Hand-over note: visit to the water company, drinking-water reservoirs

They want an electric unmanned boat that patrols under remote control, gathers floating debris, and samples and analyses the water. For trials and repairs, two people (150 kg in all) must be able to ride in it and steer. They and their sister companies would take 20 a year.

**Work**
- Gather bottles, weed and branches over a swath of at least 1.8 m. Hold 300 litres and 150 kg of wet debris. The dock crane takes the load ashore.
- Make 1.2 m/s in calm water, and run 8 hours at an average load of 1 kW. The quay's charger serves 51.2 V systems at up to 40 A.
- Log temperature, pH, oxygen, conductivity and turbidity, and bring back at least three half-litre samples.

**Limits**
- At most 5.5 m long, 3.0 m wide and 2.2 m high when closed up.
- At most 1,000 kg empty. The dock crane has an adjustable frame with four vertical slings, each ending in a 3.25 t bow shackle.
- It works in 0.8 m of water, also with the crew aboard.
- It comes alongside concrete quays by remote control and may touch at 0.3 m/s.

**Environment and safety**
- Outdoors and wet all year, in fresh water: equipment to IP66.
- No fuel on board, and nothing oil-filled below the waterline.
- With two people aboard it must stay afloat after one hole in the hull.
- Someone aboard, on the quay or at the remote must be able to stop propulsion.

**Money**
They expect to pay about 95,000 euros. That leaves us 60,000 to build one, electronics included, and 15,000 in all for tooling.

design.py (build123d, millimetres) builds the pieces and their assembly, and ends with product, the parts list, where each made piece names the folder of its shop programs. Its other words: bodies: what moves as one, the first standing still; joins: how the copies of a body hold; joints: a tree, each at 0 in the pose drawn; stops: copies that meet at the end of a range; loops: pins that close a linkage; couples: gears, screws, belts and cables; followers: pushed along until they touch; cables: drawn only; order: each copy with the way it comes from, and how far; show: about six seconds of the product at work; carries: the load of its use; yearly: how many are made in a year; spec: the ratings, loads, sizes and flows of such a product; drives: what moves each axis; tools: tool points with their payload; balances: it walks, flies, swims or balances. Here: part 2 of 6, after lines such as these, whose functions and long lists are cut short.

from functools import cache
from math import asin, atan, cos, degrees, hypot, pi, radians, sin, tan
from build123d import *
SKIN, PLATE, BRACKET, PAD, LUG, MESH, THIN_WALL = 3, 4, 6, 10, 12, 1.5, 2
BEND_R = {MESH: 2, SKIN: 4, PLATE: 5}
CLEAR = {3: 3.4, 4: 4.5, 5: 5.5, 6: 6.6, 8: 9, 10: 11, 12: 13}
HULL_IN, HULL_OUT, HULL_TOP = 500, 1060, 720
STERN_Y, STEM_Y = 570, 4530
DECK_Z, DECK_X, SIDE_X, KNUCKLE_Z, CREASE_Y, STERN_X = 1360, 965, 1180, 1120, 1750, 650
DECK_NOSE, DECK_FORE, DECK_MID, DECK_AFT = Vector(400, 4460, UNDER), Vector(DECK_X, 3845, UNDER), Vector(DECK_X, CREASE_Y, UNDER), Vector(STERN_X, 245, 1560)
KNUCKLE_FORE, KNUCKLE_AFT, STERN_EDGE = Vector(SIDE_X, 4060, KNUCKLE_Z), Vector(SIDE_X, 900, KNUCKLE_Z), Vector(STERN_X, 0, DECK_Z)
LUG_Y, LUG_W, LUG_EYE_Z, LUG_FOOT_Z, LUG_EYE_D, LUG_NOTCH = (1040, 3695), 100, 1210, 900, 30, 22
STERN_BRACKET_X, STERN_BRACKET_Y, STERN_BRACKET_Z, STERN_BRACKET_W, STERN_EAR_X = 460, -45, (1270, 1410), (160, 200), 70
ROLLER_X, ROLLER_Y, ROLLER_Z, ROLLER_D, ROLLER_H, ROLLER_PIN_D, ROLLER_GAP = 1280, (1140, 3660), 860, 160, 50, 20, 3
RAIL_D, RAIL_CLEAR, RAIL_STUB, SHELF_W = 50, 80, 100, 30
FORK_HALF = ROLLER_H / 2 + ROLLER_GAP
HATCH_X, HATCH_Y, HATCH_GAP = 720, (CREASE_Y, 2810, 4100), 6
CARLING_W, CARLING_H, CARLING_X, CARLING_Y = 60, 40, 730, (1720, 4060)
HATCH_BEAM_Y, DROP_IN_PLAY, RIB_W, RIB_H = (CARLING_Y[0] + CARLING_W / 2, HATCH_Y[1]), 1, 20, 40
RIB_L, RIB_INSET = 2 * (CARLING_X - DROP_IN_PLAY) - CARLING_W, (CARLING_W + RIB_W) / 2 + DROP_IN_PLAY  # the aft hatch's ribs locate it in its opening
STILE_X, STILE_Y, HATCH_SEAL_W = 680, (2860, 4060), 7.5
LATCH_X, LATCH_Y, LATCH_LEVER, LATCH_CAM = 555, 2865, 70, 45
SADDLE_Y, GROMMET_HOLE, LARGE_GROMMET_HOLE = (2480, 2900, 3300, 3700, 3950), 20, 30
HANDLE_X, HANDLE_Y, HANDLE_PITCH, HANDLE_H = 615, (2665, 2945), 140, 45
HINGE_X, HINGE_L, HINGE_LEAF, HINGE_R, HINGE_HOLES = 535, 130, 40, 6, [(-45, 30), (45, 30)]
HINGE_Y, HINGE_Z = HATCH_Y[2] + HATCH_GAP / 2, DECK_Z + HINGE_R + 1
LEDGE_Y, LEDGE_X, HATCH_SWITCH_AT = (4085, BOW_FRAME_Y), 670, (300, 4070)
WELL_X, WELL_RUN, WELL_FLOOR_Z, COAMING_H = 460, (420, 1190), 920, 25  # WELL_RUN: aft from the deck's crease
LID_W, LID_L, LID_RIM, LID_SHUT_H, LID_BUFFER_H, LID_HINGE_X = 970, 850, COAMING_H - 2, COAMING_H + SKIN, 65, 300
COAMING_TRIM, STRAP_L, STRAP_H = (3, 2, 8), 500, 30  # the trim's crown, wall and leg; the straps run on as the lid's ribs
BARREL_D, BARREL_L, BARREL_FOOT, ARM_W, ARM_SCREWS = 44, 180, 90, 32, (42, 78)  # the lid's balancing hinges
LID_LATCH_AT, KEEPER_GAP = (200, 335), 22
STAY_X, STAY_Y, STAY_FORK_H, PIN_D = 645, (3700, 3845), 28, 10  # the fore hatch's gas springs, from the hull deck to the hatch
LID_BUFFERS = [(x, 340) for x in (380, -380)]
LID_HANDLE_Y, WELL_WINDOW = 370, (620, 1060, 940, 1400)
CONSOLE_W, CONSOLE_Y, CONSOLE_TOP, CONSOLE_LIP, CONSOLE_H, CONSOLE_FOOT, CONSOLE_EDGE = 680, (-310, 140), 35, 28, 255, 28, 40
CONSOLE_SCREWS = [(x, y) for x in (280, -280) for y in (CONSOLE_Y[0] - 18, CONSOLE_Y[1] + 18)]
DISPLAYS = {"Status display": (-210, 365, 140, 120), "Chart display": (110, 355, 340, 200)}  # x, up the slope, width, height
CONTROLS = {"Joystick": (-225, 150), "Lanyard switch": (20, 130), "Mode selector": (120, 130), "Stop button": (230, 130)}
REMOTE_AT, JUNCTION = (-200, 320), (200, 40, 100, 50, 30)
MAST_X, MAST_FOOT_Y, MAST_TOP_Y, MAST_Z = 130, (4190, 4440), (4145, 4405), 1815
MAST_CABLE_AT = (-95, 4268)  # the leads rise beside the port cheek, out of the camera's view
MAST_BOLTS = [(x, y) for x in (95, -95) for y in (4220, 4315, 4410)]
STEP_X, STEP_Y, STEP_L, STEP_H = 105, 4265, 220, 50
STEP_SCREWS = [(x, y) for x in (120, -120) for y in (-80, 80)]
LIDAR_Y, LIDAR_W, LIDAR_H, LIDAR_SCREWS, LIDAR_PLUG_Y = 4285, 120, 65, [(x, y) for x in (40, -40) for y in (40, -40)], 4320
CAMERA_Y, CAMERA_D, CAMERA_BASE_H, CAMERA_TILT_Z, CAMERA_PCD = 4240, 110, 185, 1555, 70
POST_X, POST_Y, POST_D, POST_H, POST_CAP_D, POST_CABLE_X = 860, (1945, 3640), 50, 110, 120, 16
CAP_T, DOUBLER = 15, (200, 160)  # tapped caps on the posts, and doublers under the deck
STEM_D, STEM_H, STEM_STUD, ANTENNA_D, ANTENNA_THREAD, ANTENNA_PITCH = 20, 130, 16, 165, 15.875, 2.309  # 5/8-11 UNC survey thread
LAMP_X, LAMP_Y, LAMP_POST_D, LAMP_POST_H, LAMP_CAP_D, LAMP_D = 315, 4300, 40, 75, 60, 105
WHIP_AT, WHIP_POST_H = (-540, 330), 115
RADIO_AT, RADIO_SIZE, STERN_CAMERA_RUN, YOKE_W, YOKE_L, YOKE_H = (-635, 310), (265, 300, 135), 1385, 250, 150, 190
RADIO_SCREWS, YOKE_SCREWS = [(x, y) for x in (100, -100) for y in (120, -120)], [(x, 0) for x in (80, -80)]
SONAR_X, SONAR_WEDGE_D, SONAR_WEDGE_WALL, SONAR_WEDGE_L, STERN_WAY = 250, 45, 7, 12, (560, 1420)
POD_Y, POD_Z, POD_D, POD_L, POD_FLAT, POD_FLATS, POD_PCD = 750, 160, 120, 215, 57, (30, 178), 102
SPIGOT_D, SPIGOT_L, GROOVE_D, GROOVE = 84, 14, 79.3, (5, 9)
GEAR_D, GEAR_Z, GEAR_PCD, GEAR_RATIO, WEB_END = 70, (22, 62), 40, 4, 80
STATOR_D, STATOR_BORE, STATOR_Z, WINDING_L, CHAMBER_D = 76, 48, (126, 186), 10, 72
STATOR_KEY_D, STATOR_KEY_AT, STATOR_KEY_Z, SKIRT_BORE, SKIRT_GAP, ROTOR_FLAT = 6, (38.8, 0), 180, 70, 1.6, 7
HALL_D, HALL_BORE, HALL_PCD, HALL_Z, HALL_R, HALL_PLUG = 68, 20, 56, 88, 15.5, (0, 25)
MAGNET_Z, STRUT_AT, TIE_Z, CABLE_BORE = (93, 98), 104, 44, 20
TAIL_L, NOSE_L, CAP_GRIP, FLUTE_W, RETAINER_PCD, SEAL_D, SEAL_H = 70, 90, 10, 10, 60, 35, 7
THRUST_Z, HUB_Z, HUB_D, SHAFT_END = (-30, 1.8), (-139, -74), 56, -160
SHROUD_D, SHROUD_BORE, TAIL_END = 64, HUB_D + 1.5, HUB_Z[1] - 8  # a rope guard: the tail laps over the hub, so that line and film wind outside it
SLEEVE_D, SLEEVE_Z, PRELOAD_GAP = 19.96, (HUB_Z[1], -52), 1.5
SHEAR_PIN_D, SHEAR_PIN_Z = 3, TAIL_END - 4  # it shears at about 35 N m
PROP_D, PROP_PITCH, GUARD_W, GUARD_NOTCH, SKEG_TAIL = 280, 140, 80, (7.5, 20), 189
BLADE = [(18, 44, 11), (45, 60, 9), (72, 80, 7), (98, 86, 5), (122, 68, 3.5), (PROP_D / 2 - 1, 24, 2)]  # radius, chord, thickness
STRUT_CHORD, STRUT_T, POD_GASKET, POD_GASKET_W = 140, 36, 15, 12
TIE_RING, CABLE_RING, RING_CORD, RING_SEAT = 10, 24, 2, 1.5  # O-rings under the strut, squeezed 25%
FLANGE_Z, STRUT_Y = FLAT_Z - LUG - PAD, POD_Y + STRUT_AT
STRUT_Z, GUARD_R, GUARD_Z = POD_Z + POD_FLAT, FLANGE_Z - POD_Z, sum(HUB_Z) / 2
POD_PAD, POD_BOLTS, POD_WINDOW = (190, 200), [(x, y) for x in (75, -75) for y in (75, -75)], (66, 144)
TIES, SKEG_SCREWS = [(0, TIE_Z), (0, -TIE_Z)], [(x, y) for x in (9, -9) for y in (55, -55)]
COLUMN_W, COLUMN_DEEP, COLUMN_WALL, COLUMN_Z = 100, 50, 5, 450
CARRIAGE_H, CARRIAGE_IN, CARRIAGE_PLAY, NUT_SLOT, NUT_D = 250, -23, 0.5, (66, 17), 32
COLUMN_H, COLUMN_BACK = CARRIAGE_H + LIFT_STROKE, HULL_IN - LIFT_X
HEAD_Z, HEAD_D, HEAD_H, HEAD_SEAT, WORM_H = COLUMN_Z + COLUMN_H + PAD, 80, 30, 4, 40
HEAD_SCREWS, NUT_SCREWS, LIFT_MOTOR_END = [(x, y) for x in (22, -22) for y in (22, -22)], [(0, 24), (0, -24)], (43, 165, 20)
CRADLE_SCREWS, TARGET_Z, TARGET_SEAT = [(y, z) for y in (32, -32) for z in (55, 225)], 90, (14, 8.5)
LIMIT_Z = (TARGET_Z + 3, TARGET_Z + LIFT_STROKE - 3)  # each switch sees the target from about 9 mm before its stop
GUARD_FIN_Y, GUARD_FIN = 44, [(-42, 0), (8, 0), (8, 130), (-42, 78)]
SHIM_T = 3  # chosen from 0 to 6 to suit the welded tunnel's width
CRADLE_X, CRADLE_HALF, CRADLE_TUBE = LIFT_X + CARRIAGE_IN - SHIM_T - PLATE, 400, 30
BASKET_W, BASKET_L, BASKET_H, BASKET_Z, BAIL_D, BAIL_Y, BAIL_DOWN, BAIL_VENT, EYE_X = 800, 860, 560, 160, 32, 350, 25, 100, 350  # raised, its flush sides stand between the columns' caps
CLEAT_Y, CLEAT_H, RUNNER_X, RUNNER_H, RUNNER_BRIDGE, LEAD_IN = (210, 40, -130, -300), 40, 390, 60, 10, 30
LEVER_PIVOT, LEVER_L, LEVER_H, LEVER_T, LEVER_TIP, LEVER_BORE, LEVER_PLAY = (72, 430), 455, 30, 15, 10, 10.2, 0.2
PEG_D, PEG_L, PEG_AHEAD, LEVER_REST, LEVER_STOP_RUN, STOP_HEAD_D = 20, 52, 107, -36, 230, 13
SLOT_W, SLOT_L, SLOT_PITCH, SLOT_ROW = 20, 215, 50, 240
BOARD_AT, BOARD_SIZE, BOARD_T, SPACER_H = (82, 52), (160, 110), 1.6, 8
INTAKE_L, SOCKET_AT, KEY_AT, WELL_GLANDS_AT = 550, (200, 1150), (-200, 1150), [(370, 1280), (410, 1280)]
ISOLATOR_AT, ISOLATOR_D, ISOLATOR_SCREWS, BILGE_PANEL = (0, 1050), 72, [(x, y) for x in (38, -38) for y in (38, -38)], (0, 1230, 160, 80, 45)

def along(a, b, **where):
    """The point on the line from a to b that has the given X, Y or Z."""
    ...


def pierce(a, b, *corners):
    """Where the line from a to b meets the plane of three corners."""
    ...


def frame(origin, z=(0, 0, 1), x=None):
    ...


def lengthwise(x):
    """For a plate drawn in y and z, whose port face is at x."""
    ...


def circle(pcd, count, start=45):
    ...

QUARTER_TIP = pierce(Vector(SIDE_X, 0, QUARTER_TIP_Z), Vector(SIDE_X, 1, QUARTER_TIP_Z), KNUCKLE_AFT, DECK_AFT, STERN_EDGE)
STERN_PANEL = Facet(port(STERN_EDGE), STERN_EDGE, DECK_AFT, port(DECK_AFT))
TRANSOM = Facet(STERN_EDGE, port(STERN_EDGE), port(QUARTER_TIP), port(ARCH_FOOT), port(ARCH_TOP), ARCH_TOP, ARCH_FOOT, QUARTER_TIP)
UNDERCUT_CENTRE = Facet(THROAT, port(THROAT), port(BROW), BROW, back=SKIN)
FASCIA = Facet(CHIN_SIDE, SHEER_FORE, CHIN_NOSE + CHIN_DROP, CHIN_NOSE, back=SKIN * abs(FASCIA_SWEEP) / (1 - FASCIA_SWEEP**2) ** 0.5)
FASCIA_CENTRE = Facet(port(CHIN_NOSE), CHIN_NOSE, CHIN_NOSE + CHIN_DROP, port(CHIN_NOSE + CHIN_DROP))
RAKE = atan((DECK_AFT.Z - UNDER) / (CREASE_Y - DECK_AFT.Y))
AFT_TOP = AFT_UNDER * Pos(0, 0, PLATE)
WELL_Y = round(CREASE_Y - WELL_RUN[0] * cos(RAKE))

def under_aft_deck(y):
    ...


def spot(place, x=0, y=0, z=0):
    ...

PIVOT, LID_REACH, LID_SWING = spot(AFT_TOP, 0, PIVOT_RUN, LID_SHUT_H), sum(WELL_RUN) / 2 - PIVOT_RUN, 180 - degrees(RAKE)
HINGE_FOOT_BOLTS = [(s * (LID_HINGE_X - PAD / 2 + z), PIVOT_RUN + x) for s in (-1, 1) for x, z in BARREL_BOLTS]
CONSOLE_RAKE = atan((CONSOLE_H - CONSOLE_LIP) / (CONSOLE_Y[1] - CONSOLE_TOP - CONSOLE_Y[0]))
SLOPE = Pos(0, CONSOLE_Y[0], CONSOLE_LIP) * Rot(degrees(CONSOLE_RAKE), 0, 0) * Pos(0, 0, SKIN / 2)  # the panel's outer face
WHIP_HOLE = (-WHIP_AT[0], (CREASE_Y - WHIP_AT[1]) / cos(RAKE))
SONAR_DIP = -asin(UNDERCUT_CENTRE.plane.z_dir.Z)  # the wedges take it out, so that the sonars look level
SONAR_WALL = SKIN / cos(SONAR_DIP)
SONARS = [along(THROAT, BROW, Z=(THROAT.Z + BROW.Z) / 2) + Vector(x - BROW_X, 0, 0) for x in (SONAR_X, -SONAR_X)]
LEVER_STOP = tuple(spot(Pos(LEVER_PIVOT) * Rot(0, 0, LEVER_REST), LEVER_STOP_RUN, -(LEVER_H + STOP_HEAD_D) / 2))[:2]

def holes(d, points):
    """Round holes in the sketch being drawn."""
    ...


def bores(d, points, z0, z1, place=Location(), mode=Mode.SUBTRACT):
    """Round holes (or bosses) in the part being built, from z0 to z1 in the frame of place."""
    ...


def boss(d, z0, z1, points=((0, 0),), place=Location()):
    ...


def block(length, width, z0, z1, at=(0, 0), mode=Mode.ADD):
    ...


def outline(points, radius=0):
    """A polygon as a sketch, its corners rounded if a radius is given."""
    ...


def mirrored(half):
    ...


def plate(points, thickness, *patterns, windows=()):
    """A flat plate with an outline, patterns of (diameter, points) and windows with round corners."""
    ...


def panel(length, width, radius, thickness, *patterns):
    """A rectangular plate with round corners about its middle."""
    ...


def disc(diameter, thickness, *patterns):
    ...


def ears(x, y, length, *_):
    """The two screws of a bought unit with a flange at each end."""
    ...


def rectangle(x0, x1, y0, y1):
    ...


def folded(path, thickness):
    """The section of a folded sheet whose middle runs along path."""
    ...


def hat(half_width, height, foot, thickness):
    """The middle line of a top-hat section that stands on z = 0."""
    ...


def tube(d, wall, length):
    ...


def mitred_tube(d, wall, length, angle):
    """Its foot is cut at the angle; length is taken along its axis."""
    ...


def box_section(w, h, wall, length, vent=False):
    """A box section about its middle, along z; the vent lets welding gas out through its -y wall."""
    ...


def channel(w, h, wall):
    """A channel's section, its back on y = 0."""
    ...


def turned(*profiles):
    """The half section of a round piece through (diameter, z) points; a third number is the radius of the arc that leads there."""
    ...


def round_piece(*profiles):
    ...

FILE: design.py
def make_undercut_centre():
    return plate(UNDERCUT_CENTRE.outline, SKIN, (35, [UNDERCUT_CENTRE.flat(p + (0, SONAR_WALL / 2, 0)) for p in SONARS]))


def make_sonar_wedge():
    """One on each face of the undercut"""
    return mitred_tube(SONAR_WEDGE_D, SONAR_WEDGE_WALL, SONAR_WEDGE_L, SONAR_DIP)


def make_fascia():
    return plate(FASCIA.outline, SKIN)


def make_fascia_centre():
    return plate(FASCIA_CENTRE.outline, SKIN)


def make_side_deck():
    x, y = HATCH_X + HATCH_GAP, CREASE_Y + PLATE * sin(RAKE)
    corners = [(x, y), (DECK_X, y), (DECK_X, DECK_FORE.Y), (x, along(DECK_FORE, DECK_NOSE, X=x).Y)]
    return plate(corners, PLATE, (POST_D - 2 * PLATE, [(POST_X, y) for y in POST_Y]))


HINGE_DECK_SCREWS = [(s * HINGE_X + x, HINGE_Y + y) for s in (1, -1) for x, y in HINGE_HOLES]
HINGE_HATCH_SCREWS = [(s * HINGE_X + x, HINGE_Y - y) for s in (1, -1) for x, y in HINGE_HOLES]


def make_foredeck():
    aft = along(DECK_FORE, DECK_NOSE, Y=HATCH_Y[2] + HATCH_GAP)
    return plate(mirrored([(aft.X, aft.Y), (DECK_NOSE.X, DECK_NOSE.Y)]), PLATE, (CLEAR[8], MAST_BOLTS), (CLEAR[6], HINGE_DECK_SCREWS),
                 (LARGE_GROMMET_HOLE, [MAST_CABLE_AT]), (GROMMET_HOLE, mirrored([(LAMP_X, LAMP_Y)])))


def make_aft_deck():
    with BuildPart() as part:
        with BuildSketch():
            add(outline(mirrored([(DECK_X, 0), (STERN_X, (CREASE_Y - DECK_AFT.Y) / cos(RAKE))])))
            with Locations((0, sum(WELL_RUN) / 2)):
                RectangleRounded(2 * WELL_X, WELL_RUN[1] - WELL_RUN[0], BEND_R[SKIN], mode=Mode.SUBTRACT)
            holes(CLEAR[6], [(x - RADIO_AT[0], y + RADIO_AT[1]) for x, y in RADIO_SCREWS])
            holes(CLEAR[8], [(x, STERN_CAMERA_RUN) for x, _ in YOKE_SCREWS] + HINGE_FOOT_BOLTS)
            holes(30, [(-RADIO_AT[0], RADIO_AT[1])])
            holes(GROMMET_HOLE, [(0, STERN_CAMERA_RUN), WHIP_HOLE])
        extrude(amount=PLATE)
    return part.part


def make_carling():
    return box_section(CARLING_W, CARLING_H, SKIN, CARLING_Y[1] - CARLING_Y[0])


def make_hatch_beam():
    return box_section(CARLING_W, CARLING_H, SKIN, 2 * CARLING_X - CARLING_W, vent=True)


def make_hinge_ledge():
    """Its tab holds the switch that stops the lift while the hatch is open"""
    (x, y), (aft, fore) = HATCH_SWITCH_AT, LEDGE_Y
    tab = [(x - 18, aft), (x - 18, y - 18), (x + 18, y - 18), (x + 18, aft)]
    return plate([(-LEDGE_X, aft), *tab, (LEDGE_X, aft), (LEDGE_X, fore), (-LEDGE_X, fore)], PAD, (6, HINGE_DECK_SCREWS), (12, [HATCH_SWITCH_AT]))


def make_lifting_lug():
    """The eye takes the pin of a 3.25 t bow shackle."""
    with BuildPart() as part:
        with BuildSketch():
            Circle(LUG_W / 2)
            Rectangle(LUG_W, LUG_EYE_Z - LUG_FOOT_Z, align=(Align.CENTER, Align.MAX))
            holes(LUG_EYE_D, [(0, 0)])
        extrude(amount=LUG)
    return part.part


def make_stern_bracket():
    return plate(mirrored([(w / 2, z) for w, z in zip(STERN_BRACKET_W, STERN_BRACKET_Z)]), BRACKET)


def make_stern_ear():
    """It hooks over the edge where stern panel and transom meet."""
    above, below = ([p + facet.plane.z_dir * SKIN for p in (STERN_EDGE, far)] for facet, far in ((STERN_PANEL, DECK_AFT), (TRANSOM, QUARTER_TIP)))
    low, high = STERN_BRACKET_Z
    edge = pierce(*above, *below, below[0] + Vector(1, 0, 0))
    seat = [along(*above, Z=high), edge, along(*below, Z=low + 30)]
    return plate([(STERN_BRACKET_Y, low + 10), (STERN_BRACKET_Y, high), (15, high + 30), *((p.Y, p.Z) for p in seat)], BRACKET)


def make_well_side():
    """The window gives access to the pod's cover"""
    corners = [(STERN_Y, HULL_TOP), (WELL_Y, HULL_TOP), (WELL_Y, under_aft_deck(WELL_Y)), (STERN_Y, under_aft_deck(STERN_Y))]
    return plate(corners, PLATE, windows=[rectangle(*WELL_WINDOW)])


WELL_SCREWS = [(ISOLATOR_AT[0] + x, ISOLATOR_AT[1] + z) for x, z in ISOLATOR_SCREWS] + ears(*BILGE_PANEL)


def make_well_front():
    x = WELL_X + PLATE
    return plate(rectangle(-x, x, HULL_TOP, under_aft_deck(WELL_Y + PLATE)), PLATE, (30.5, [SOCKET_AT]), (22.5, [KEY_AT]), (16.3, WELL_GLANDS_AT),
                 (ISOLATOR_D + 1, [ISOLATOR_AT]), (CLEAR[4], WELL_SCREWS))


def make_well_floor():
    return plate(rectangle(-WELL_X, WELL_X, STERN_Y, WELL_Y), PLATE)


def make_floor_beam():
    return box_section(CARLING_W, CARLING_H, SKIN, 2 * WELL_X, vent=True)


def make_coaming():
    """One half, from the middle of the well round its end."""
    x, y = WELL_X + SKIN / 2, (WELL_RUN[1] - WELL_RUN[0] + SKIN) / 2
    with BuildPart() as part:
        extrude(folded(mirrored([(x, 0), (x, y)]), SKIN), COAMING_H - COAMING_TRIM[0], dir=(0, 0, 1))
    return part.part


def make_latch_keeper():
    """It stands out from the well's aft wall, and the lid's latch turns under it"""
    tip, under = sum(WELL_RUN) / 2 + LID_LATCH_AT[1] + KEEPER_GAP, LID_SHUT_H - LATCH_GRIP
    root = [along(spot(AFT_TOP, 0, 0, z), spot(AFT_TOP, 0, tip, z), Y=STERN_Y) for z in (under, -PLATE)]
    return plate([(p.Y, p.Z) for p in (spot(AFT_TOP, 0, tip, under), *root, spot(AFT_TOP, 0, tip, under + BRACKET))], LUG)


# ---------------------------------------------------------------- rub rails and rollers
RAIL_Y = (ROLLER_Y[0] + RAIL_CLEAR, ROLLER_Y[1] - RAIL_CLEAR)
FORK_OUT, FORK_BASE = ROLLER_X - SIDE_X - SKIN, 110
ROLLER_PIN_GRIP = 2 * (FORK_HALF + BRACKET)
ROLLER_PIN_FLATS = 24  # across the head, for an ISO 691 spanner that holds the pin against its lock nut


def make_rub_rail():
    return tube(RAIL_D, SKIN, RAIL_Y[1] - RAIL_Y[0])


def make_rail_stub():
    return tube(RAIL_D, SKIN, RAIL_STUB)


def make_rail_shelf():
    with BuildPart() as part:
        block(SHELF_W, SKIN, 0, ROLLER_Y[1] - ROLLER_Y[0] - 2 * FORK_BASE)
    return part.part


def make_roller_fork():
    with BuildPart() as part:
        with BuildSketch() as shape:
            add(outline([(-FORK_OUT, -FORK_BASE), (28, -32), (28, 32), (-FORK_OUT, FORK_BASE)]))
            fillet(shape.vertices().group_by(Axis.X)[-1], 30)
            holes(ROLLER_PIN_D + 0.4, [(0, 0)])
        extrude(amount=BRACKET)
    return part.part


ROLLER_TREAD, ROLLER_BOSS_D, ROLLER_HALF = 20, 50, FORK_HALF - 0.5
ROLLER_FACE = [(ROLLER_D, ROLLER_H / 2 - ROLLER_TREAD), (ROLLER_D - 2 * ROLLER_TREAD, ROLLER_H / 2, ROLLER_TREAD), (ROLLER_BOSS_D + 5, ROLLER_H / 2), (ROLLER_BOSS_D, ROLLER_HALF)]
ROLLER_BORE = [(ROLLER_PIN_D + 2.2, ROLLER_HALF), (ROLLER_PIN_D + 0.2, ROLLER_HALF - 1), (ROLLER_PIN_D + 0.2, 0)]


def make_roller():
    with BuildPart() as part:
        revolve(turned([(ROLLER_D, 0)], ROLLER_FACE, ROLLER_BORE), Axis.Z)
        mirror(about=Plane.XY)
    return part.part


ROLLER_PIN = [(10, -ROLLER_PIN_GRIP - 22), (12, -ROLLER_PIN_GRIP - 21), (12, -ROLLER_PIN_GRIP - 0.3), (ROLLER_PIN_D - 1.1, -ROLLER_PIN_GRIP - 0.3),
              (ROLLER_PIN_D - 0.1, -ROLLER_PIN_GRIP + 0.2), (ROLLER_PIN_D - 0.1, 0), (30, 0), (30, 4), (28, 5)]


def make_roller_pin():
    tip, top = ROLLER_PIN[0][1], ROLLER_PIN[-1][1]
    with BuildPart() as part:
        revolve(turned([(0, tip)], ROLLER_PIN, [(0, top)]), Axis.Z)
        for side in (1, -1):
            block(30, 10, 0, top, at=(0, side * (ROLLER_PIN_FLATS / 2 + 5)), mode=Mode.SUBTRACT)
    return part.part


# ---------------------------------------------------------------- hatches, cockpit lid, console
def handle_screws(y):
    return [(x, y + e * HANDLE_PITCH / 2) for x in (HANDLE_X, -HANDLE_X) for e in (1, -1)]


AFT_HATCH = (-HATCH_X, HATCH_X, HATCH_Y[0] + PLATE * sin(RAKE) + HATCH_GAP, HATCH_Y[1] - HATCH_GAP / 2)
LID_HANDLE_SCREWS = mirrored([(HANDLE_PITCH / 2, LID_HANDLE_Y)])


def make_aft_hatch():
    return plate(rectangle(*AFT_HATCH), PLATE, (CLEAR[8], handle_screws(HANDLE_Y[0])))


def make_hatch_seal():
    """At its free width. It is bonded round the aft hatch's edge, and the gap squeezes it by a fifth."""
    with BuildPart() as part:
        with BuildSketch():
            add(outline(rectangle(*(edge + way * HATCH_SEAL_W for edge, way in zip(AFT_HATCH, (-1, 1, -1, 1)))), HATCH_SEAL_W))
            add(outline(rectangle(*AFT_HATCH)), mode=Mode.SUBTRACT)
        extrude(amount=PLATE)
    return part.part


def make_fore_hatch():
    return plate(rectangle(-HATCH_X, HATCH_X, HATCH_Y[1] + HATCH_GAP / 2, HATCH_Y[2]), PLATE, (CLEAR[8], handle_screws(HANDLE_Y[1])), (CLEAR[6], HINGE_HATCH_SCREWS),
                 (22.5, mirrored([(LATCH_X, LATCH_Y)])))


def make_aft_hatch_rib():
    return box_section(RIB_W, RIB_H, THIN_WALL, RIB_L)


def make_fore_hatch_rib():
    return box_section(RIB_W, RIB_H, THIN_WALL, 2 * STILE_X - RIB_W, vent=True)


def make_fore_hatch_stile():
    """It carries the hatch's weight to the gas spring"""
    return box_section(RIB_W, RIB_H, THIN_WALL, STILE_Y[1] - STILE_Y[0])


def make_cockpit_lid():
    edge = BEND_R[SKIN] + SKIN
    with BuildPart() as part:
        for plane, span, width in ((Plane.XZ, LID_W, LID_L), (Plane.YZ, LID_L, LID_W)):
            extrude(plane * folded(mirrored([((span - SKIN) / 2, LID_RIM), ((span - SKIN) / 2, SKIN / 2)]), SKIN), width / 2 - edge, both=True)
        bores(CLEAR[6], CONSOLE_SCREWS, 0, SKIN)
        bores(CLEAR[8], LID_BUFFERS + LID_HANDLE_SCREWS, 0, SKIN)
        bores(CLEAR[4], ears(*JUNCTION), 0, SKIN)
        bores(22.5, [LID_LATCH_AT], 0, SKIN)
    return part.part


def make_lid_strap():
    """About the pivot. It is screwed to the hinge's arm, and its straight edge lies on the lid's outer face."""
    start, heel, half = LID_REACH - LID_L / 2, ARM_SCREWS[0] - ARM_W / 2, ARM_W / 2
    corners = [(heel, -half), (start, -STRAP_H), (start + STRAP_L, -8), (start + STRAP_L, 0), (start - 4, 0), (start - 14, half), (heel, half)]
    return plate(corners, PAD, (CLEAR[8], [(x, 0) for x in ARM_SCREWS]))


def make_stay_fork():
    with BuildPart() as part:
        with BuildSketch():
            Circle(14)
            add(outline(mirrored([(30, -STAY_FORK_H), (12, 0)])))
            holes(PIN_D + 0.4, [(0, 0)])
        extrude(amount=BRACKET)
    return part.part


STAY_FORK_HALF = 1.5 * BRACKET + 0.5
CLIP_Z, CLIP_T = -2 * STAY_FORK_HALF - 0.4, 1
CLEVIS_PIN = [(PIN_D - 1, CLIP_Z - 4), (PIN_D, CLIP_Z - 3.5), (PIN_D, 0), (16, 0), (16, 2.5), (15, 3)]


def make_clevis_pin():
    with BuildPart() as part:
        revolve(turned([(0, CLEVIS_PIN[0][1])], CLEVIS_PIN, [(0, CLEVIS_PIN[-1][1])]), Axis.Z)
        revolve(turned(rectangle(8, 12, CLIP_Z - CLIP_T - 0.05, CLIP_Z)), Axis.Z, mode=Mode.SUBTRACT)  # DIN 6799 groove
    return part.part


def display_screws(name):
    x, y, w, h = DISPLAYS[name]
    return [(x + s * (w / 2 - 20), y + e * (h / 2 - 20)) for s in (1, -1) for e in (1, -1)]


def make_console():
    (aft, fore), foot = CONSOLE_Y, SKIN / 2
    path = [(aft - CONSOLE_FOOT, foot), (aft, foot), (aft, CONSOLE_LIP), (fore - CONSOLE_TOP, CONSOLE_H), (fore, CONSOLE_H), (fore, foot), (fore + CONSOLE_FOOT, foot)]
    with BuildPart() as part:
        extrude(Plane.YZ * folded(path, SKIN), CONSOLE_W / 2, both=True)
        bores(CLEAR[6], CONSOLE_SCREWS, 0, SKIN)
        bores(22.5, CONTROLS.values(), -SKIN, 0, SLOPE)  # 22 mm control units
        for name, (x, y, _, _) in DISPLAYS.items():
            bores(CLEAR[4], display_screws(name), -SKIN, 0, SLOPE)
            bores(30, [(x, y)], -SKIN, 0, SLOPE)
    return part.part


def make_console_cheek():
    aft, fore = CONSOLE_Y
    toe = aft + (CONSOLE_EDGE / cos(CONSOLE_RAKE) - CONSOLE_LIP) / tan(CONSOLE_RAKE)
    notch = [(fore - CONSOLE_EDGE, 0), (fore - CONSOLE_EDGE, (fore - CONSOLE_EDGE - toe) * tan(CONSOLE_RAKE)), (toe, 0)]
    return plate([(aft, 0), (aft, CONSOLE_LIP), (fore - CONSOLE_TOP, CONSOLE_H), (fore, CONSOLE_H), (fore, 0), *notch], SKIN)


# ---------------------------------------------------------------- mast and posts
CAMERA_SCREWS = [(x, CAMERA_Y + y) for x, y in circle(CAMERA_PCD, 4)]


def make_mast_foot():
    return plate(rectangle(PLATE - MAST_X, MAST_X - PLATE, *MAST_FOOT_Y), BRACKET, (CLEAR[8], MAST_BOLTS), (40, [MAST_CABLE_AT]))


def make_mast_cheek():
    return plate([(y, DECK_Z) for y in MAST_FOOT_Y] + [(y, MAST_Z - PLATE) for y in MAST_TOP_Y[::-1]], PLATE)


def make_mast_top():
    return plate(rectangle(-MAST_X, MAST_X, *MAST_TOP_Y), PLATE, (CLEAR[5], CAMERA_SCREWS), (CLEAR[4], [(x, STEP_Y + y) for x, y in STEP_SCREWS]), (GROMMET_HOLE, [(0, LIDAR_PLUG_Y)]))


def make_lidar_bracket():
    with BuildPart() as part:
        extrude(Plane.XZ * folded(hat(STEP_X - SKIN, STEP_H, MAST_X - STEP_X + SKIN, SKIN), SKIN), STEP_L / 2, both=True)
        bores(CLEAR[4], STEP_SCREWS, 0, SKIN)
        bores(CLEAR[4], [(x, y + LIDAR_Y - STEP_Y) for x, y in LIDAR_SCREWS], STEP_H - SKIN, STEP_H)
        bores(20, [(0, LIDAR_PLUG_Y - STEP_Y)], STEP_H - SKIN, STEP_H)
    return part.part


def make_post():
    return tube(POST_D, PLATE, POST_H)


def make_post_doubler():
    """It spreads a mooring line's pull from the post to the carling and the deck's edge"""
    return panel(*DOUBLER, 10, PAD, (POST_D - 2 * PLATE, [(0, 0)]))


def make_bollard_cap():
    return disc(POST_CAP_D, BRACKET)


def make_antenna_cap():
    return disc(POST_CAP_D, CAP_T, (10, [(0, 0)]), (8, [(POST_CABLE_X, 0)]))


STEM_FOOT = [(7.6, -STEM_STUD), (10, 1.2 - STEM_STUD), (10, 0), (STEM_D - 1, 0), (STEM_D, 0.5)]
STEM_HEAD = [(ANTENNA_THREAD - 3.4, STEM_H + 18), (ANTENNA_THREAD, STEM_H + 16.3), (ANTENNA_THREAD, STEM_H), (STEM_D - 1, STEM_H), (STEM_D, STEM_H - 0.5)]
STEM_RELIEFS, STEM_TOMMY = [(7.8, -3, 0), (12.6, STEM_H, STEM_H + 4)], (6, 30)


def make_antenna_stem():
    """Its M10 stud is set with thread lock."""
    with BuildPart() as part:
        revolve(turned([(0, -STEM_STUD)], STEM_FOOT, STEM_HEAD[::-1], [(0, STEM_HEAD[0][1])]), Axis.Z)
        for d, z0, z1 in STEM_RELIEFS:
            revolve(turned(rectangle(d, STEM_D, z0, z1)), Axis.Z, mode=Mode.SUBTRACT)
        bores(STEM_TOMMY[0], [(0, STEM_TOMMY[1])], -STEM_D, STEM_D, Rot(90, 0, 0))  # for a tommy bar
    return part.part


def make_lamp_post():
    return tube(LAMP_POST_D, PLATE, LAMP_POST_H)


def make_lamp_cap():
    return disc(LAMP_CAP_D, CAP_T, (12, [(0, 0)]))


def make_whip_post():
    return mitred_tube(LAMP_POST_D, PLATE, WHIP_POST_H, RAKE)


YOKE_PIVOT_Z = YOKE_H - 45


def make_camera_yoke():
    x = (YOKE_W - PLATE) / 2
    with BuildPart() as part:
        extrude(Plane.XZ * folded(mirrored([(x, YOKE_H), (x, PLATE / 2)]), PLATE), YOKE_L / 2, both=True)
        bores(CLEAR[8], YOKE_SCREWS, 0, PLATE)
        bores(GROMMET_HOLE + 10, [(0, 0)], 0, PLATE)  # clears the grommet in the deck
        bores(CLEAR[8], [(0, YOKE_PIVOT_Z)], -YOKE_W, YOKE_W, lengthwise(0))
    return part.part


# ---------------------------------------------------------------- pods
POD_TOP = Rot(-90, 0, 0)  # z points up from the pod's axis, y aft
POD_SCREWS, GEAR_SCREWS, HALL_SCREWS, RETAINER_SCREWS = circle(POD_PCD, 4), circle(GEAR_PCD, 4), circle(HALL_PCD, 3, 30), circle(RETAINER_PCD, 3, 30)
ROTOR_BEARING_Z = (GEAR_Z[1], POD_L - SPIGOT_L)
HOUSING_OUT = [(POD_D - 1, 0), (POD_D, 0.5), (POD_D, POD_L - 0.5), (POD_D - 1, POD_L)]
HOUSING_AFT = [(SPIGOT_D + 1.6, 0), (SPIGOT_D, 2), (SPIGOT_D, GEAR_Z[0]), (GEAR_D + 1.1, GEAR_Z[0]), (GEAR_D + 0.1, GEAR_Z[0] + 0.5), (GEAR_D + 0.1, GEAR_Z[1]),
               (29, GEAR_Z[1]), (28, GEAR_Z[1] + 0.5), (28, GEAR_Z[1] + 8.1), (23, GEAR_Z[1] + 8.1), (23, WEB_END)]  # 6001 seat
HOUSING_FORE = [(SPIGOT_D + 1.6, POD_L), (SPIGOT_D, POD_L - 2), (SPIGOT_D, POD_L - 16), (STATOR_D + 1.1, POD_L - 16), (STATOR_D + 0.06, POD_L - 16.5),
                (STATOR_D + 0.06, STATOR_Z[0]), (CHAMBER_D, STATOR_Z[0]), (CHAMBER_D, WEB_END)]
TAP_DEPTH = {3: 10, 4: 10, 5: 13, 8: 14.5}
DRILL_DEPTH = {3: 12, 4: 13, 5: 16, 8: 16.5}
TAP_DRILL = {3: 2.5, 4: 3.3, 5: 4.2, 8: 6.8}


def tapped(size, points, place):
    """Blind threads that run down from z = 0 of place."""
    bores(size, points, -TAP_DEPTH[size], 0, place)
    bores(TAP_DRILL[size], points, -DRILL_DEPTH[size], 0, place)


STRUT_SEAT = POD_TOP * Pos(0, -STRUT_AT, POD_FLAT)
SKEG_SEAT = Rot(90, 0, 0) * Pos(0, STRUT_AT, POD_FLAT)


def make_pod_housing():
    with BuildPart() as part:
        revolve(turned(HOUSING_OUT, HOUSING_FORE, HOUSING_AFT[::-1]), Axis.Z)
        for side in (1, -1):
            block(POD_D, 10, *POD_FLATS, at=(0, side * (POD_FLAT + 5)), mode=Mode.SUBTRACT)
        tapped(8, TIES, STRUT_SEAT)
        tapped(5, SKEG_SCREWS, SKEG_SEAT)
        bores(CABLE_BORE, [(0, 0)], -30, 0, STRUT_SEAT)
        tapped(5, POD_SCREWS, Pos(0, 0, POD_L))
        tapped(5, POD_SCREWS, Rot(180, 0, 0))
        bores(CLEAR[4], GEAR_SCREWS, GEAR_Z[1], WEB_END)
        tapped(3, HALL_SCREWS, Pos(0, 0, WEB_END))
        bores(STATOR_KEY_D, [STATOR_KEY_AT], STATOR_KEY_Z, POD_L)  # clocks the stator to the Hall board
    return part.part


# Nose and tail are drawn alike, with the spigot toward +z.
SPIGOT = [(POD_D - 1, 0), (SPIGOT_D - 0.06, 0), (SPIGOT_D - 0.06, SPIGOT_L - 1), (SPIGOT_D - 2, SPIGOT_L)]
CAP_RIM = [(POD_D, -14), (POD_D, -0.5)]
NOSE_OUT = [(0, -NOSE_L), (10, -NOSE_L), (44, -NOSE_L + 9, 32), (POD_D, -14, 80)]
SKIRT_L = POD_L - STATOR_Z[1] - SKIRT_GAP  # the nose's skirt presses the stator on its shoulder through an O-ring
NOSE_SKIRT = [(STATOR_D - 0.5, SPIGOT_L), (STATOR_D - 0.5, SKIRT_L - 0.3), (STATOR_D - 1.1, SKIRT_L)]
NOSE_SEAT_Z = SPIGOT_L - 8 - PRELOAD_GAP
NOSE_BORE = [(SKIRT_BORE, SKIRT_L), (SKIRT_BORE, SPIGOT_L), (29, SPIGOT_L), (28, SPIGOT_L - 0.5), (28, NOSE_SEAT_Z), (23, NOSE_SEAT_Z), (23, 0)]  # the 6001 floats in its seat, on a wave washer
TAIL_OUT = [(SHROUD_D - 2, TAIL_END), (SHROUD_D, TAIL_END + 1), (SHROUD_D, 2 - TAIL_L), (POD_D, -14, 110)]
TAIL_FORE = [(43, SPIGOT_L), (42, SPIGOT_L - 0.5), (42, THRUST_Z[0]), (36, THRUST_Z[0]), (36, THRUST_Z[0] - 4), (25, THRUST_Z[0] - 4)]  # 6004 seats

TAIL_AFT = [(SHROUD_BORE + 1, TAIL_END), (SHROUD_BORE, TAIL_END + 0.5), (SHROUD_BORE, -TAIL_L),
            (SEAL_D + 1, -TAIL_L), (SEAL_D, -TAIL_L + 1), (SEAL_D, -TAIL_L + 2 * SEAL_H + 1), (25, -TAIL_L + 2 * SEAL_H + 1)]


def cap_features():
    revolve(turned(rectangle(GROOVE_D, SPIGOT_D + 2, *GROOVE)), Axis.Z, mode=Mode.SUBTRACT)  # for a 79 x 3 O-ring
    bores(CLEAR[5], POD_SCREWS, -CAP_GRIP, 0)
    with BuildSketch(Plane.XY.offset(-CAP_GRIP)) as flutes:
        with PolarLocations(POD_PCD / 2 + FLUTE_W, len(POD_SCREWS), 45):
            SlotCenterToCenter(2 * FLUTE_W, FLUTE_W)
    extrude(flutes.sketch, -NOSE_L, mode=Mode.SUBTRACT)


def make_pod_nose():
    with BuildPart() as part:
        revolve(turned(NOSE_OUT, CAP_RIM[1:], SPIGOT, NOSE_SKIRT, NOSE_BORE, [(0, 0)]), Axis.Z)
        cap_features()
    return part.part


def make_pod_tail():
    with BuildPart() as part:
        revolve(turned(TAIL_OUT, CAP_RIM[1:], SPIGOT, TAIL_FORE, TAIL_AFT[::-1]), Axis.Z)
        cap_features()
        tapped(4, RETAINER_SCREWS, Pos(0, 0, SPIGOT_L))
    return part.part


def make_bearing_retainer():
    return disc(78, SKIN, (36, [(0, 0)]), (CLEAR[4], RETAINER_SCREWS))


COLLAR_Z, SHAFT_TOP, SHAFT_FLAT, SUN_FLAT = (THRUST_Z[0] + 12, THRUST_Z[1]), 37, 6.5, 4
SHAFT_AFT = [(10, SHAFT_END), (12, SHAFT_END + 1), (12, HUB_Z[0] + 1), (15, HUB_Z[0] + 1), (15.96, HUB_Z[0] + 1.5), (15.96, SLEEVE_Z[1]), (19, SLEEVE_Z[1]),
             (19.96, SLEEVE_Z[1] + 1.5), (19.96, THRUST_Z[0] - 1), (20.01, THRUST_Z[0]), (20.01, COLLAR_Z[0]), (25, COLLAR_Z[0])]  # seat of hub and sleeve, then 6004 seat, k6
SLEEVE_OUT = [(19, SLEEVE_Z[0]), (SLEEVE_D, SLEEVE_Z[0] + 1.5), (SLEEVE_D, SLEEVE_Z[1])]
SLEEVE_BORE = [(17, SLEEVE_Z[1]), (16, SLEEVE_Z[1] - 0.5), (16, SLEEVE_Z[0])]
SHAFT_FORE = [(17, SHAFT_TOP), (17.98, SHAFT_TOP - 0.5), (17.98, SPIGOT_L + 1), (19, SPIGOT_L + 1), (20.01, SPIGOT_L + 0.5), (20.01, COLLAR_Z[1]), (25, COLLAR_Z[1])]
ROTOR_START, ROTOR_END = 45, ROTOR_BEARING_Z[1] + 9
ROTOR_AFT = [(9, ROTOR_START), (9.98, ROTOR_START + 0.5), (9.98, GEAR_Z[1] - 0.5), (11, GEAR_Z[1] - 0.5), (11.98, GEAR_Z[1]), (11.98, GEAR_Z[1] + 8),  # a slip fit: it enters its 6001 blind, by hand
             (15.96, GEAR_Z[1] + 8), (15.96, MAGNET_Z[1]), (20, MAGNET_Z[1])]
ROTOR_FORE = [(11, ROTOR_END), (12.01, ROTOR_END - 0.5), (12.01, ROTOR_BEARING_Z[1]), (15.96, ROTOR_BEARING_Z[1]), (15.96, STATOR_Z[0]), (20, STATOR_Z[0])]
ROTOR_FLATS = [(GEAR_Z[1] + 8, MAGNET_Z[1]), (STATOR_Z[0], ROTOR_BEARING_Z[1])]  # in line: they clock the Hall ring to the rotor


def flat(height, z0, z1):
    """Cuts a drive flat on a shaft along z."""
    block(30, 10, z0, z1, at=(0, height + 5), mode=Mode.SUBTRACT)


def d_bore(d, height, z0, z1):
    """The bore for a shaft with a flat."""
    with BuildSketch(Plane.XY.offset(z0)) as shape:
        Circle(d / 2)
        with Locations((0, height + 0.02 + d / 2)):
            Rectangle(d, d, mode=Mode.SUBTRACT)
    extrude(shape.sketch, z1 - z0, mode=Mode.SUBTRACT)


def make_propeller_shaft():
    with BuildPart() as part:
        revolve(turned([(0, SHAFT_END)], SHAFT_AFT, SHAFT_FORE[::-1], [(0, SHAFT_TOP)]), Axis.Z)
        flat(SHAFT_FLAT, GEAR_Z[0] - 3, SHAFT_TOP)
        bores(SHEAR_PIN_D, [(0, -SHEAR_PIN_Z)], -10, 10, POD_TOP)
    return part.part


def make_seal_sleeve():
    """The track of both lips, to DIN 3760: 52 HRC, plunge ground to Ra 0.4 without a lead. Retaining compound holds and seals it on the shaft."""
    return round_piece(SLEEVE_OUT, SLEEVE_BORE)


def make_rotor_shaft():
    with BuildPart() as part:
        revolve(turned([(0, ROTOR_START)], ROTOR_AFT, ROTOR_FORE[::-1], [(0, ROTOR_END)]), Axis.Z)
        flat(SUN_FLAT, ROTOR_START, GEAR_Z[1] - 1)
        for span in ROTOR_FLATS:
            flat(ROTOR_FLAT, *span)
    return part.part


def strut_section():
    with BuildSketch() as shape:
        with BuildLine():
            RadiusArc((0, -STRUT_CHORD / 2), (STRUT_T / 2, -TIE_Z + 8), -42)
            Line((STRUT_T / 2, -TIE_Z + 8), (STRUT_T / 2, TIE_Z))
            RadiusArc((STRUT_T / 2, TIE_Z), (0, STRUT_CHORD / 2), -28)
            mirror(about=Plane.YZ)
        make_face()
        fillet(shape.vertices().filter_by_position(Axis.X, -1, 1), 5)
        holes(CLEAR[8], TIES)
        holes(CABLE_BORE, [(0, 0)])
    return shape.sketch


def make_pod_strut():
    with BuildPart() as part:
        extrude(strut_section(), FLANGE_Z - STRUT_Z)
        bores(TIE_RING + 2 * RING_CORD, TIES, 0, RING_SEAT)
        bores(CABLE_RING + 2 * RING_CORD, [(0, 0)], 0, RING_SEAT)
    return part.part


def make_pod_flange():
    """Its tail carries the weed guard."""
    (x, y), tail = (v / 2 for v in POD_PAD), GUARD_Z - GUARD_W / 2 - STRUT_AT
    with BuildPart() as part:
        with BuildSketch():
            add(outline(mirrored([(25, tail), (40, -y), (x, -y), (x, y)]), 15))
            holes(CLEAR[10], POD_BOLTS)
            holes(CLEAR[8], TIES)
            holes(CABLE_BORE, [(0, 0)])
        extrude(amount=PAD)
    return part.part


def make_weed_guard():
    """It hangs from the flange, and the skeg's tail steadies it in the notch."""
    with BuildPart() as part:
        add(tube(2 * GUARD_R, BRACKET, GUARD_W))
        block(GUARD_NOTCH[0], 4 * BRACKET, GUARD_W - GUARD_NOTCH[1], GUARD_W, at=(0, -GUARD_R), mode=Mode.SUBTRACT)
    return part.part


SKEG_H = POD_Z - POD_FLAT - BRACKET


def make_skeg_foot():
    return panel(STRUT_T, STRUT_CHORD, 8, BRACKET, (CLEAR[5], SKEG_SCREWS))


def make_skeg():
    """Its swept edge turns weed down under the guard."""
    return plate([(-SKEG_TAIL, 0), (-60, 0), (40, SKEG_H), (-40, SKEG_H), (-SKEG_TAIL, 22)], BRACKET)


def make_hall_board():
    return disc(HALL_D, BOARD_T, (HALL_BORE, [(0, 0)]), (3.2, HALL_SCREWS))


def make_stator():
    """A slip fit in heat-conducting paste, so that it draws out for work on the gearbox and the Hall board."""
    with BuildPart() as part:
        boss(STATOR_D, *STATOR_Z)
        boss(CHAMBER_D - 3, STATOR_Z[0] - WINDING_L, STATOR_Z[1] + WINDING_L)  # end windings
        boss(STATOR_KEY_D - 0.1, STATOR_KEY_Z + 0.5, STATOR_Z[1], [STATOR_KEY_AT])  # its key
        bores(STATOR_BORE, [(0, 0)], 0, POD_L)
        with PolarLocations(STATOR_BORE / 2, 12), Locations((0, 0, sum(STATOR_Z) / 2)):
            Box(4, 2.5, STATOR_Z[1] - STATOR_Z[0], mode=Mode.SUBTRACT)
    return part.part


def ring(outer, bore, z0, z1):
    with BuildPart() as part:
        boss(outer, z0, z1)
        bores(bore, [(0, 0)], z0, z1)
    return part.part


def keyed_ring(outer, z0, z1):
    with BuildPart() as part:
        boss(outer, z0, z1)
        d_bore(16, ROTOR_FLAT, z0, z1)
    return part.part


def make_rotor():
    return keyed_ring(STATOR_BORE - 1.4, *STATOR_Z)


def make_magnet_ring():
    return keyed_ring(36, *MAGNET_Z)


def make_gear_ring():
    with BuildPart() as part:
        boss(GEAR_D, *GEAR_Z)
        bores(54, [(0, 0)], GEAR_Z[0] + 4, GEAR_Z[1] - 10)
        bores(30, [(0, 0)], GEAR_Z[0], GEAR_Z[0] + 4)
        bores(23, [(0, 0)], GEAR_Z[1] - 10, GEAR_Z[1])
        bores(4, GEAR_SCREWS, GEAR_Z[1] - 9.5, GEAR_Z[1])
    return part.part


def make_planet_carrier():
    with BuildPart() as part:
        boss(29.8, GEAR_Z[0], SHAFT_TOP)
        boss(52, GEAR_Z[0] + 4.2, SHAFT_TOP + 1)
        boss(17.8, SHAFT_TOP + 1, GEAR_Z[1] - 10.2, circle(36, 3))
        d_bore(18, SHAFT_FLAT, GEAR_Z[0], SHAFT_TOP + 1)
    return part.part


def make_sun_gear():
    with BuildPart() as part:
        boss(17.8, SHAFT_TOP + 1.5, GEAR_Z[1] - 1.2)
        d_bore(10, SUN_FLAT, ROTOR_START - 1, GEAR_Z[1])
    return part.part


def make_shaft_seal():
    """At its free sizes: the lip is under the sleeve's size, and the rubber rim over the bore's. The room between the two is packed with food-grade grease."""
    rim = SEAL_D + 0.25
    return round_piece([(19.5, 0), (22, 0), (24, SEAL_H - 2), (SEAL_D - 4, SEAL_H - 2), (SEAL_D - 4, 0), (rim, 0), (rim, SEAL_H), (20.4, SEAL_H)])


def make_wave_washer():
    """Three waves, drawn a little higher than the gap that they press in. It keeps the rotor's shoulder against the aft bearing."""
    radius, width, thick, high = 12.25, 2.5, 0.3, PRELOAD_GAP + 0.2
    sections = [Plane(Vector(radius, 0, (high - thick) / 2 * cos(radians(3 * a))).rotate(Axis.Z, a), x_dir=Vector(1, 0).rotate(Axis.Z, a), z_dir=Vector(0, 1).rotate(Axis.Z, a))
                * Wire.make_rect(width, thick) for a in range(0, 121, 15)]
    with BuildPart() as part:
        with PolarLocations(0, 3):
            add(Solid.make_loft(sections))
    return part.part


def blade_section(chord, thick):
    return Wire([Edge.make_three_point_arc((s * chord / 2, 0), (0, s * thick / 2), (-s * chord / 2, 0)) for s in (1, -1)])


def propeller(hand):
    sections = [Plane((r, 0, GUARD_Z), x_dir=(0, 2 * pi * r, hand * PROP_PITCH), z_dir=(1, 0, 0)) * blade_section(chord, thick) for r, chord, thick in BLADE]
    with BuildPart() as part:
        revolve(turned([(0, HUB_Z[0]), (HUB_D - 10, HUB_Z[0]), (HUB_D, HUB_Z[0] + 10), (HUB_D, HUB_Z[1]), (0, HUB_Z[1])]), Axis.Z)
        with PolarLocations(0, 3):
            add(Solid.make_loft(sections))
        bores(16, [(0, 0)], *HUB_Z)
        block(SHEAR_PIN_D + 0.2, 30.6, SHEAR_PIN_Z - 2, HUB_Z[1], mode=Mode.SUBTRACT)  # drives by the shear pin, and shuts it in
    return part.part


def make_right_hand_propeller():
    return propeller(1)


def make_left_hand_propeller():
    return propeller(-1)


# ---------------------------------------------------------------- basket lift
COLUMN = Pos(COLUMN_BACK, 0, 0) * Rot(0, 0, 90)  # the channel's back lies on the tunnel wall
CARRIAGE_BACK, CARRIAGE_HALF = COLUMN_BACK - COLUMN_WALL - 2 * CARRIAGE_PLAY, COLUMN_W / 2 - COLUMN_WALL - CARRIAGE_PLAY
LIMIT_X, NUT_L, SCREW_WAY_D, CRADLE_THREAD = COLUMN_DEEP / 2, 40, 22, 20
BEARING_Z = HEAD_Z + HEAD_SEAT
WORM_Z = HEAD_Z + HEAD_H


def make_lift_column():
    with BuildPart() as part:
        extrude(channel(COLUMN_W, COLUMN_DEEP, COLUMN_WALL), COLUMN_H)
        bores(12, [(LIMIT_X, z) for z in LIMIT_Z], -COLUMN_W, 0, lengthwise(0))  # M12 x 1, for the limit switches
    return part.part


def make_column_foot():
    return plate(rectangle(COLUMN_BACK - COLUMN_DEEP, COLUMN_BACK, -COLUMN_W / 2, COLUMN_W / 2), PAD, (16, [(0, 0)]))


def make_column_cap():
    return panel(HEAD_D + 4, COLUMN_W + 16, 8, PAD, (26, [(0, 0)]), (6, HEAD_SCREWS))


def make_head_guard():
    """Its slope leads a slung basket past the lift motor."""
    return plate(GUARD_FIN, PLATE)


def make_column_stay():
    return plate([(HULL_IN, HULL_TOP), (HULL_IN + 80, HULL_TOP), (HULL_IN + 15, HEAD_Z - 60), (HULL_IN, HEAD_Z - 60)], PLATE)


HEAD_OUT = [(HEAD_D - 1, 0), (HEAD_D, 0.5), (HEAD_D, HEAD_H - 0.5), (HEAD_D - 1, HEAD_H)]
HEAD_BORE = [(36, HEAD_H), (35, HEAD_H - 0.5), (35, HEAD_SEAT), (30, HEAD_SEAT), (30, 0)]  # 6202 seat


def make_thrust_housing():
    with BuildPart() as part:
        revolve(turned(HEAD_OUT, HEAD_BORE), Axis.Z)
        bores(CLEAR[6], HEAD_SCREWS, 0, HEAD_H)
    return part.part


CARRIAGE_FACE = frame((CARRIAGE_IN, 0, 0), (-1, 0, 0), (0, -1, 0))
TARGET = frame((COLUMN_BACK - LIMIT_X, TARGET_SEAT[1] - CARRIAGE_HALF, TARGET_Z), (0, -1, 0))  # a sunk screw head, which the limit switches see
TARGET_THREAD = 18


def make_lift_carriage():
    with BuildPart() as part:
        extrude(outline(rectangle(CARRIAGE_IN, CARRIAGE_BACK, -CARRIAGE_HALF, CARRIAGE_HALF)), CARRIAGE_H)
        block(2 * COLUMN_W, NUT_SLOT[0], 0, NUT_SLOT[1], mode=Mode.SUBTRACT)
        bores(SCREW_WAY_D, [(0, 0)], 0, CARRIAGE_H)
        bores(NUT_D + 0.2, [(0, 0)], 0, NUT_SLOT[1] + NUT_L - 18)
        tapped(5, NUT_SCREWS, Pos(0, 0, NUT_SLOT[1]) * Rot(180, 0, 0))
        bores(8, CRADLE_SCREWS, -CRADLE_THREAD, 0, CARRIAGE_FACE)
        bores(TAP_DRILL[8], CRADLE_SCREWS, -CRADLE_THREAD - 4, 0, CARRIAGE_FACE)
        bores(TARGET_SEAT[0], [(0, 0)], 0, TARGET_SEAT[1], TARGET)
        bores(8, [(0, 0)], -TARGET_THREAD, 0, TARGET)
        bores(TAP_DRILL[8], [(0, 0)], -TARGET_THREAD - 2, 0, TARGET)
    return part.part


def make_lead_nut():
    with BuildPart() as part:
        with BuildSketch():
            RectangleRounded(42, NUT_SLOT[0] - 2, 8)
            holes(CLEAR[5], NUT_SCREWS)
        extrude(amount=-10)
        boss(NUT_D, 0, NUT_L - 20)
        bores(20.1, [(0, 0)], -10, NUT_L)
    return part.part


def make_lead_screw():
    with BuildPart() as part:
        boss(11.95, COLUMN_Z - PAD, COLUMN_Z + 2)
        boss(20, COLUMN_Z + 2, BEARING_Z)
        boss(15, BEARING_Z, BEARING_Z + 17)
        boss(11.98, BEARING_Z + 17, WORM_Z + 30)
        flat(5, WORM_Z, WORM_Z + 30)
    return part.part


def make_screw_bush():
    return round_piece([(12.05, -PAD), (16.04, -PAD), (16.04, 0), (22, 0), (22, 1), (12.05, 1)])


def make_worm_motor():
    x, length, z = LIFT_MOTOR_END
    with BuildPart() as part:
        with BuildSketch():
            RectangleRounded(HEAD_D, HEAD_D, 14)
        extrude(amount=WORM_H)
        boss(34.95, HEAD_SEAT + 11.15 - HEAD_H, 0)
        boss(32, -10, 50, [(x, -z)], Rot(-90, 0, 0))
        boss(60, 50, length, [(x, -z)], Rot(-90, 0, 0))
        bores(29, [(0, 0)], -HEAD_H, 0)
        bores(20, [(0, 0)], 0, 1)
        bores(24.1, [(0, 0)], 0.9, WORM_H - 3)
        bores(CLEAR[6], HEAD_SCREWS, 0, WORM_H)
    return part.part


def make_worm_output():
    with BuildPart() as part:
        boss(24, 1, WORM_H - 3.2)
        d_bore(12, 5, 1, 32)
    return part.part


CRADLE_Z, CRADLE_HOLES = BASKET_Z - RUNNER_BRIDGE - CRADLE_TUBE / 2, [(y, COLUMN_Z + z) for y, z in CRADLE_SCREWS]


def make_cradle_side():
    knee = BASKET_Z + 25
    edge = [(CRADLE_HALF, CRADLE_Z - CRADLE_TUBE / 2 - 8), (CRADLE_HALF, knee), (CARRIAGE_HALF, COLUMN_Z + 50), (CARRIAGE_HALF, COLUMN_Z + CARRIAGE_H)]
    return plate(mirrored(edge), PLATE, (CLEAR[8], [*CRADLE_HOLES, LEVER_STOP]), (PIN_D + 0.4, [LEVER_PIVOT]),
                 windows=[[(110 - CRADLE_HALF, knee), (CRADLE_HALF - 110, knee), (0, COLUMN_Z - 40)]])


def make_cradle_shim():
    return plate(rectangle(-CARRIAGE_HALF, CARRIAGE_HALF, COLUMN_Z + 2 * NUT_SLOT[1], COLUMN_Z + CARRIAGE_H), SHIM_T, (CLEAR[8], CRADLE_HOLES))


def make_cradle_tube():
    return box_section(CRADLE_TUBE, CRADLE_TUBE, THIN_WALL, 2 * CRADLE_X, vent=True)


def make_cradle_fin():
    """Its ramp centres the basket between the cradle's sides."""
    x, foot, knee = BASKET_W / 2 + DROP_IN_PLAY, CRADLE_Z + CRADLE_TUBE / 2, BASKET_Z + 15
    return plate([(x, foot), (CRADLE_X, foot), (CRADLE_X, knee + LEAD_IN), (x + LEAD_IN, knee + LEAD_IN), (x, knee)], PLATE)


def make_gate_lever():
    """About its pivot. It only lifts the gate, which shuts by its own weight and can't crush what lies under it."""
    with BuildPart() as part:
        with BuildSketch():
            Circle(LEVER_H / 2)
            add(outline([(0, -LEVER_H / 2), (LEVER_STOP_RUN + 30, -LEVER_H / 2), (LEVER_L, LEVER_H / 2 - LEVER_TIP), (LEVER_L, LEVER_H / 2), (0, LEVER_H / 2)]))
            holes(LEVER_BORE, [(0, 0)])
        extrude(amount=LEVER_T)
    return part.part


def make_lever_peg():
    return disc(PEG_D, PEG_L)


def slots(columns, rows):
    with GridLocations(SLOT_PITCH, SLOT_ROW, columns, rows):
        SlotOverall(SLOT_L, SLOT_W, rotation=90)
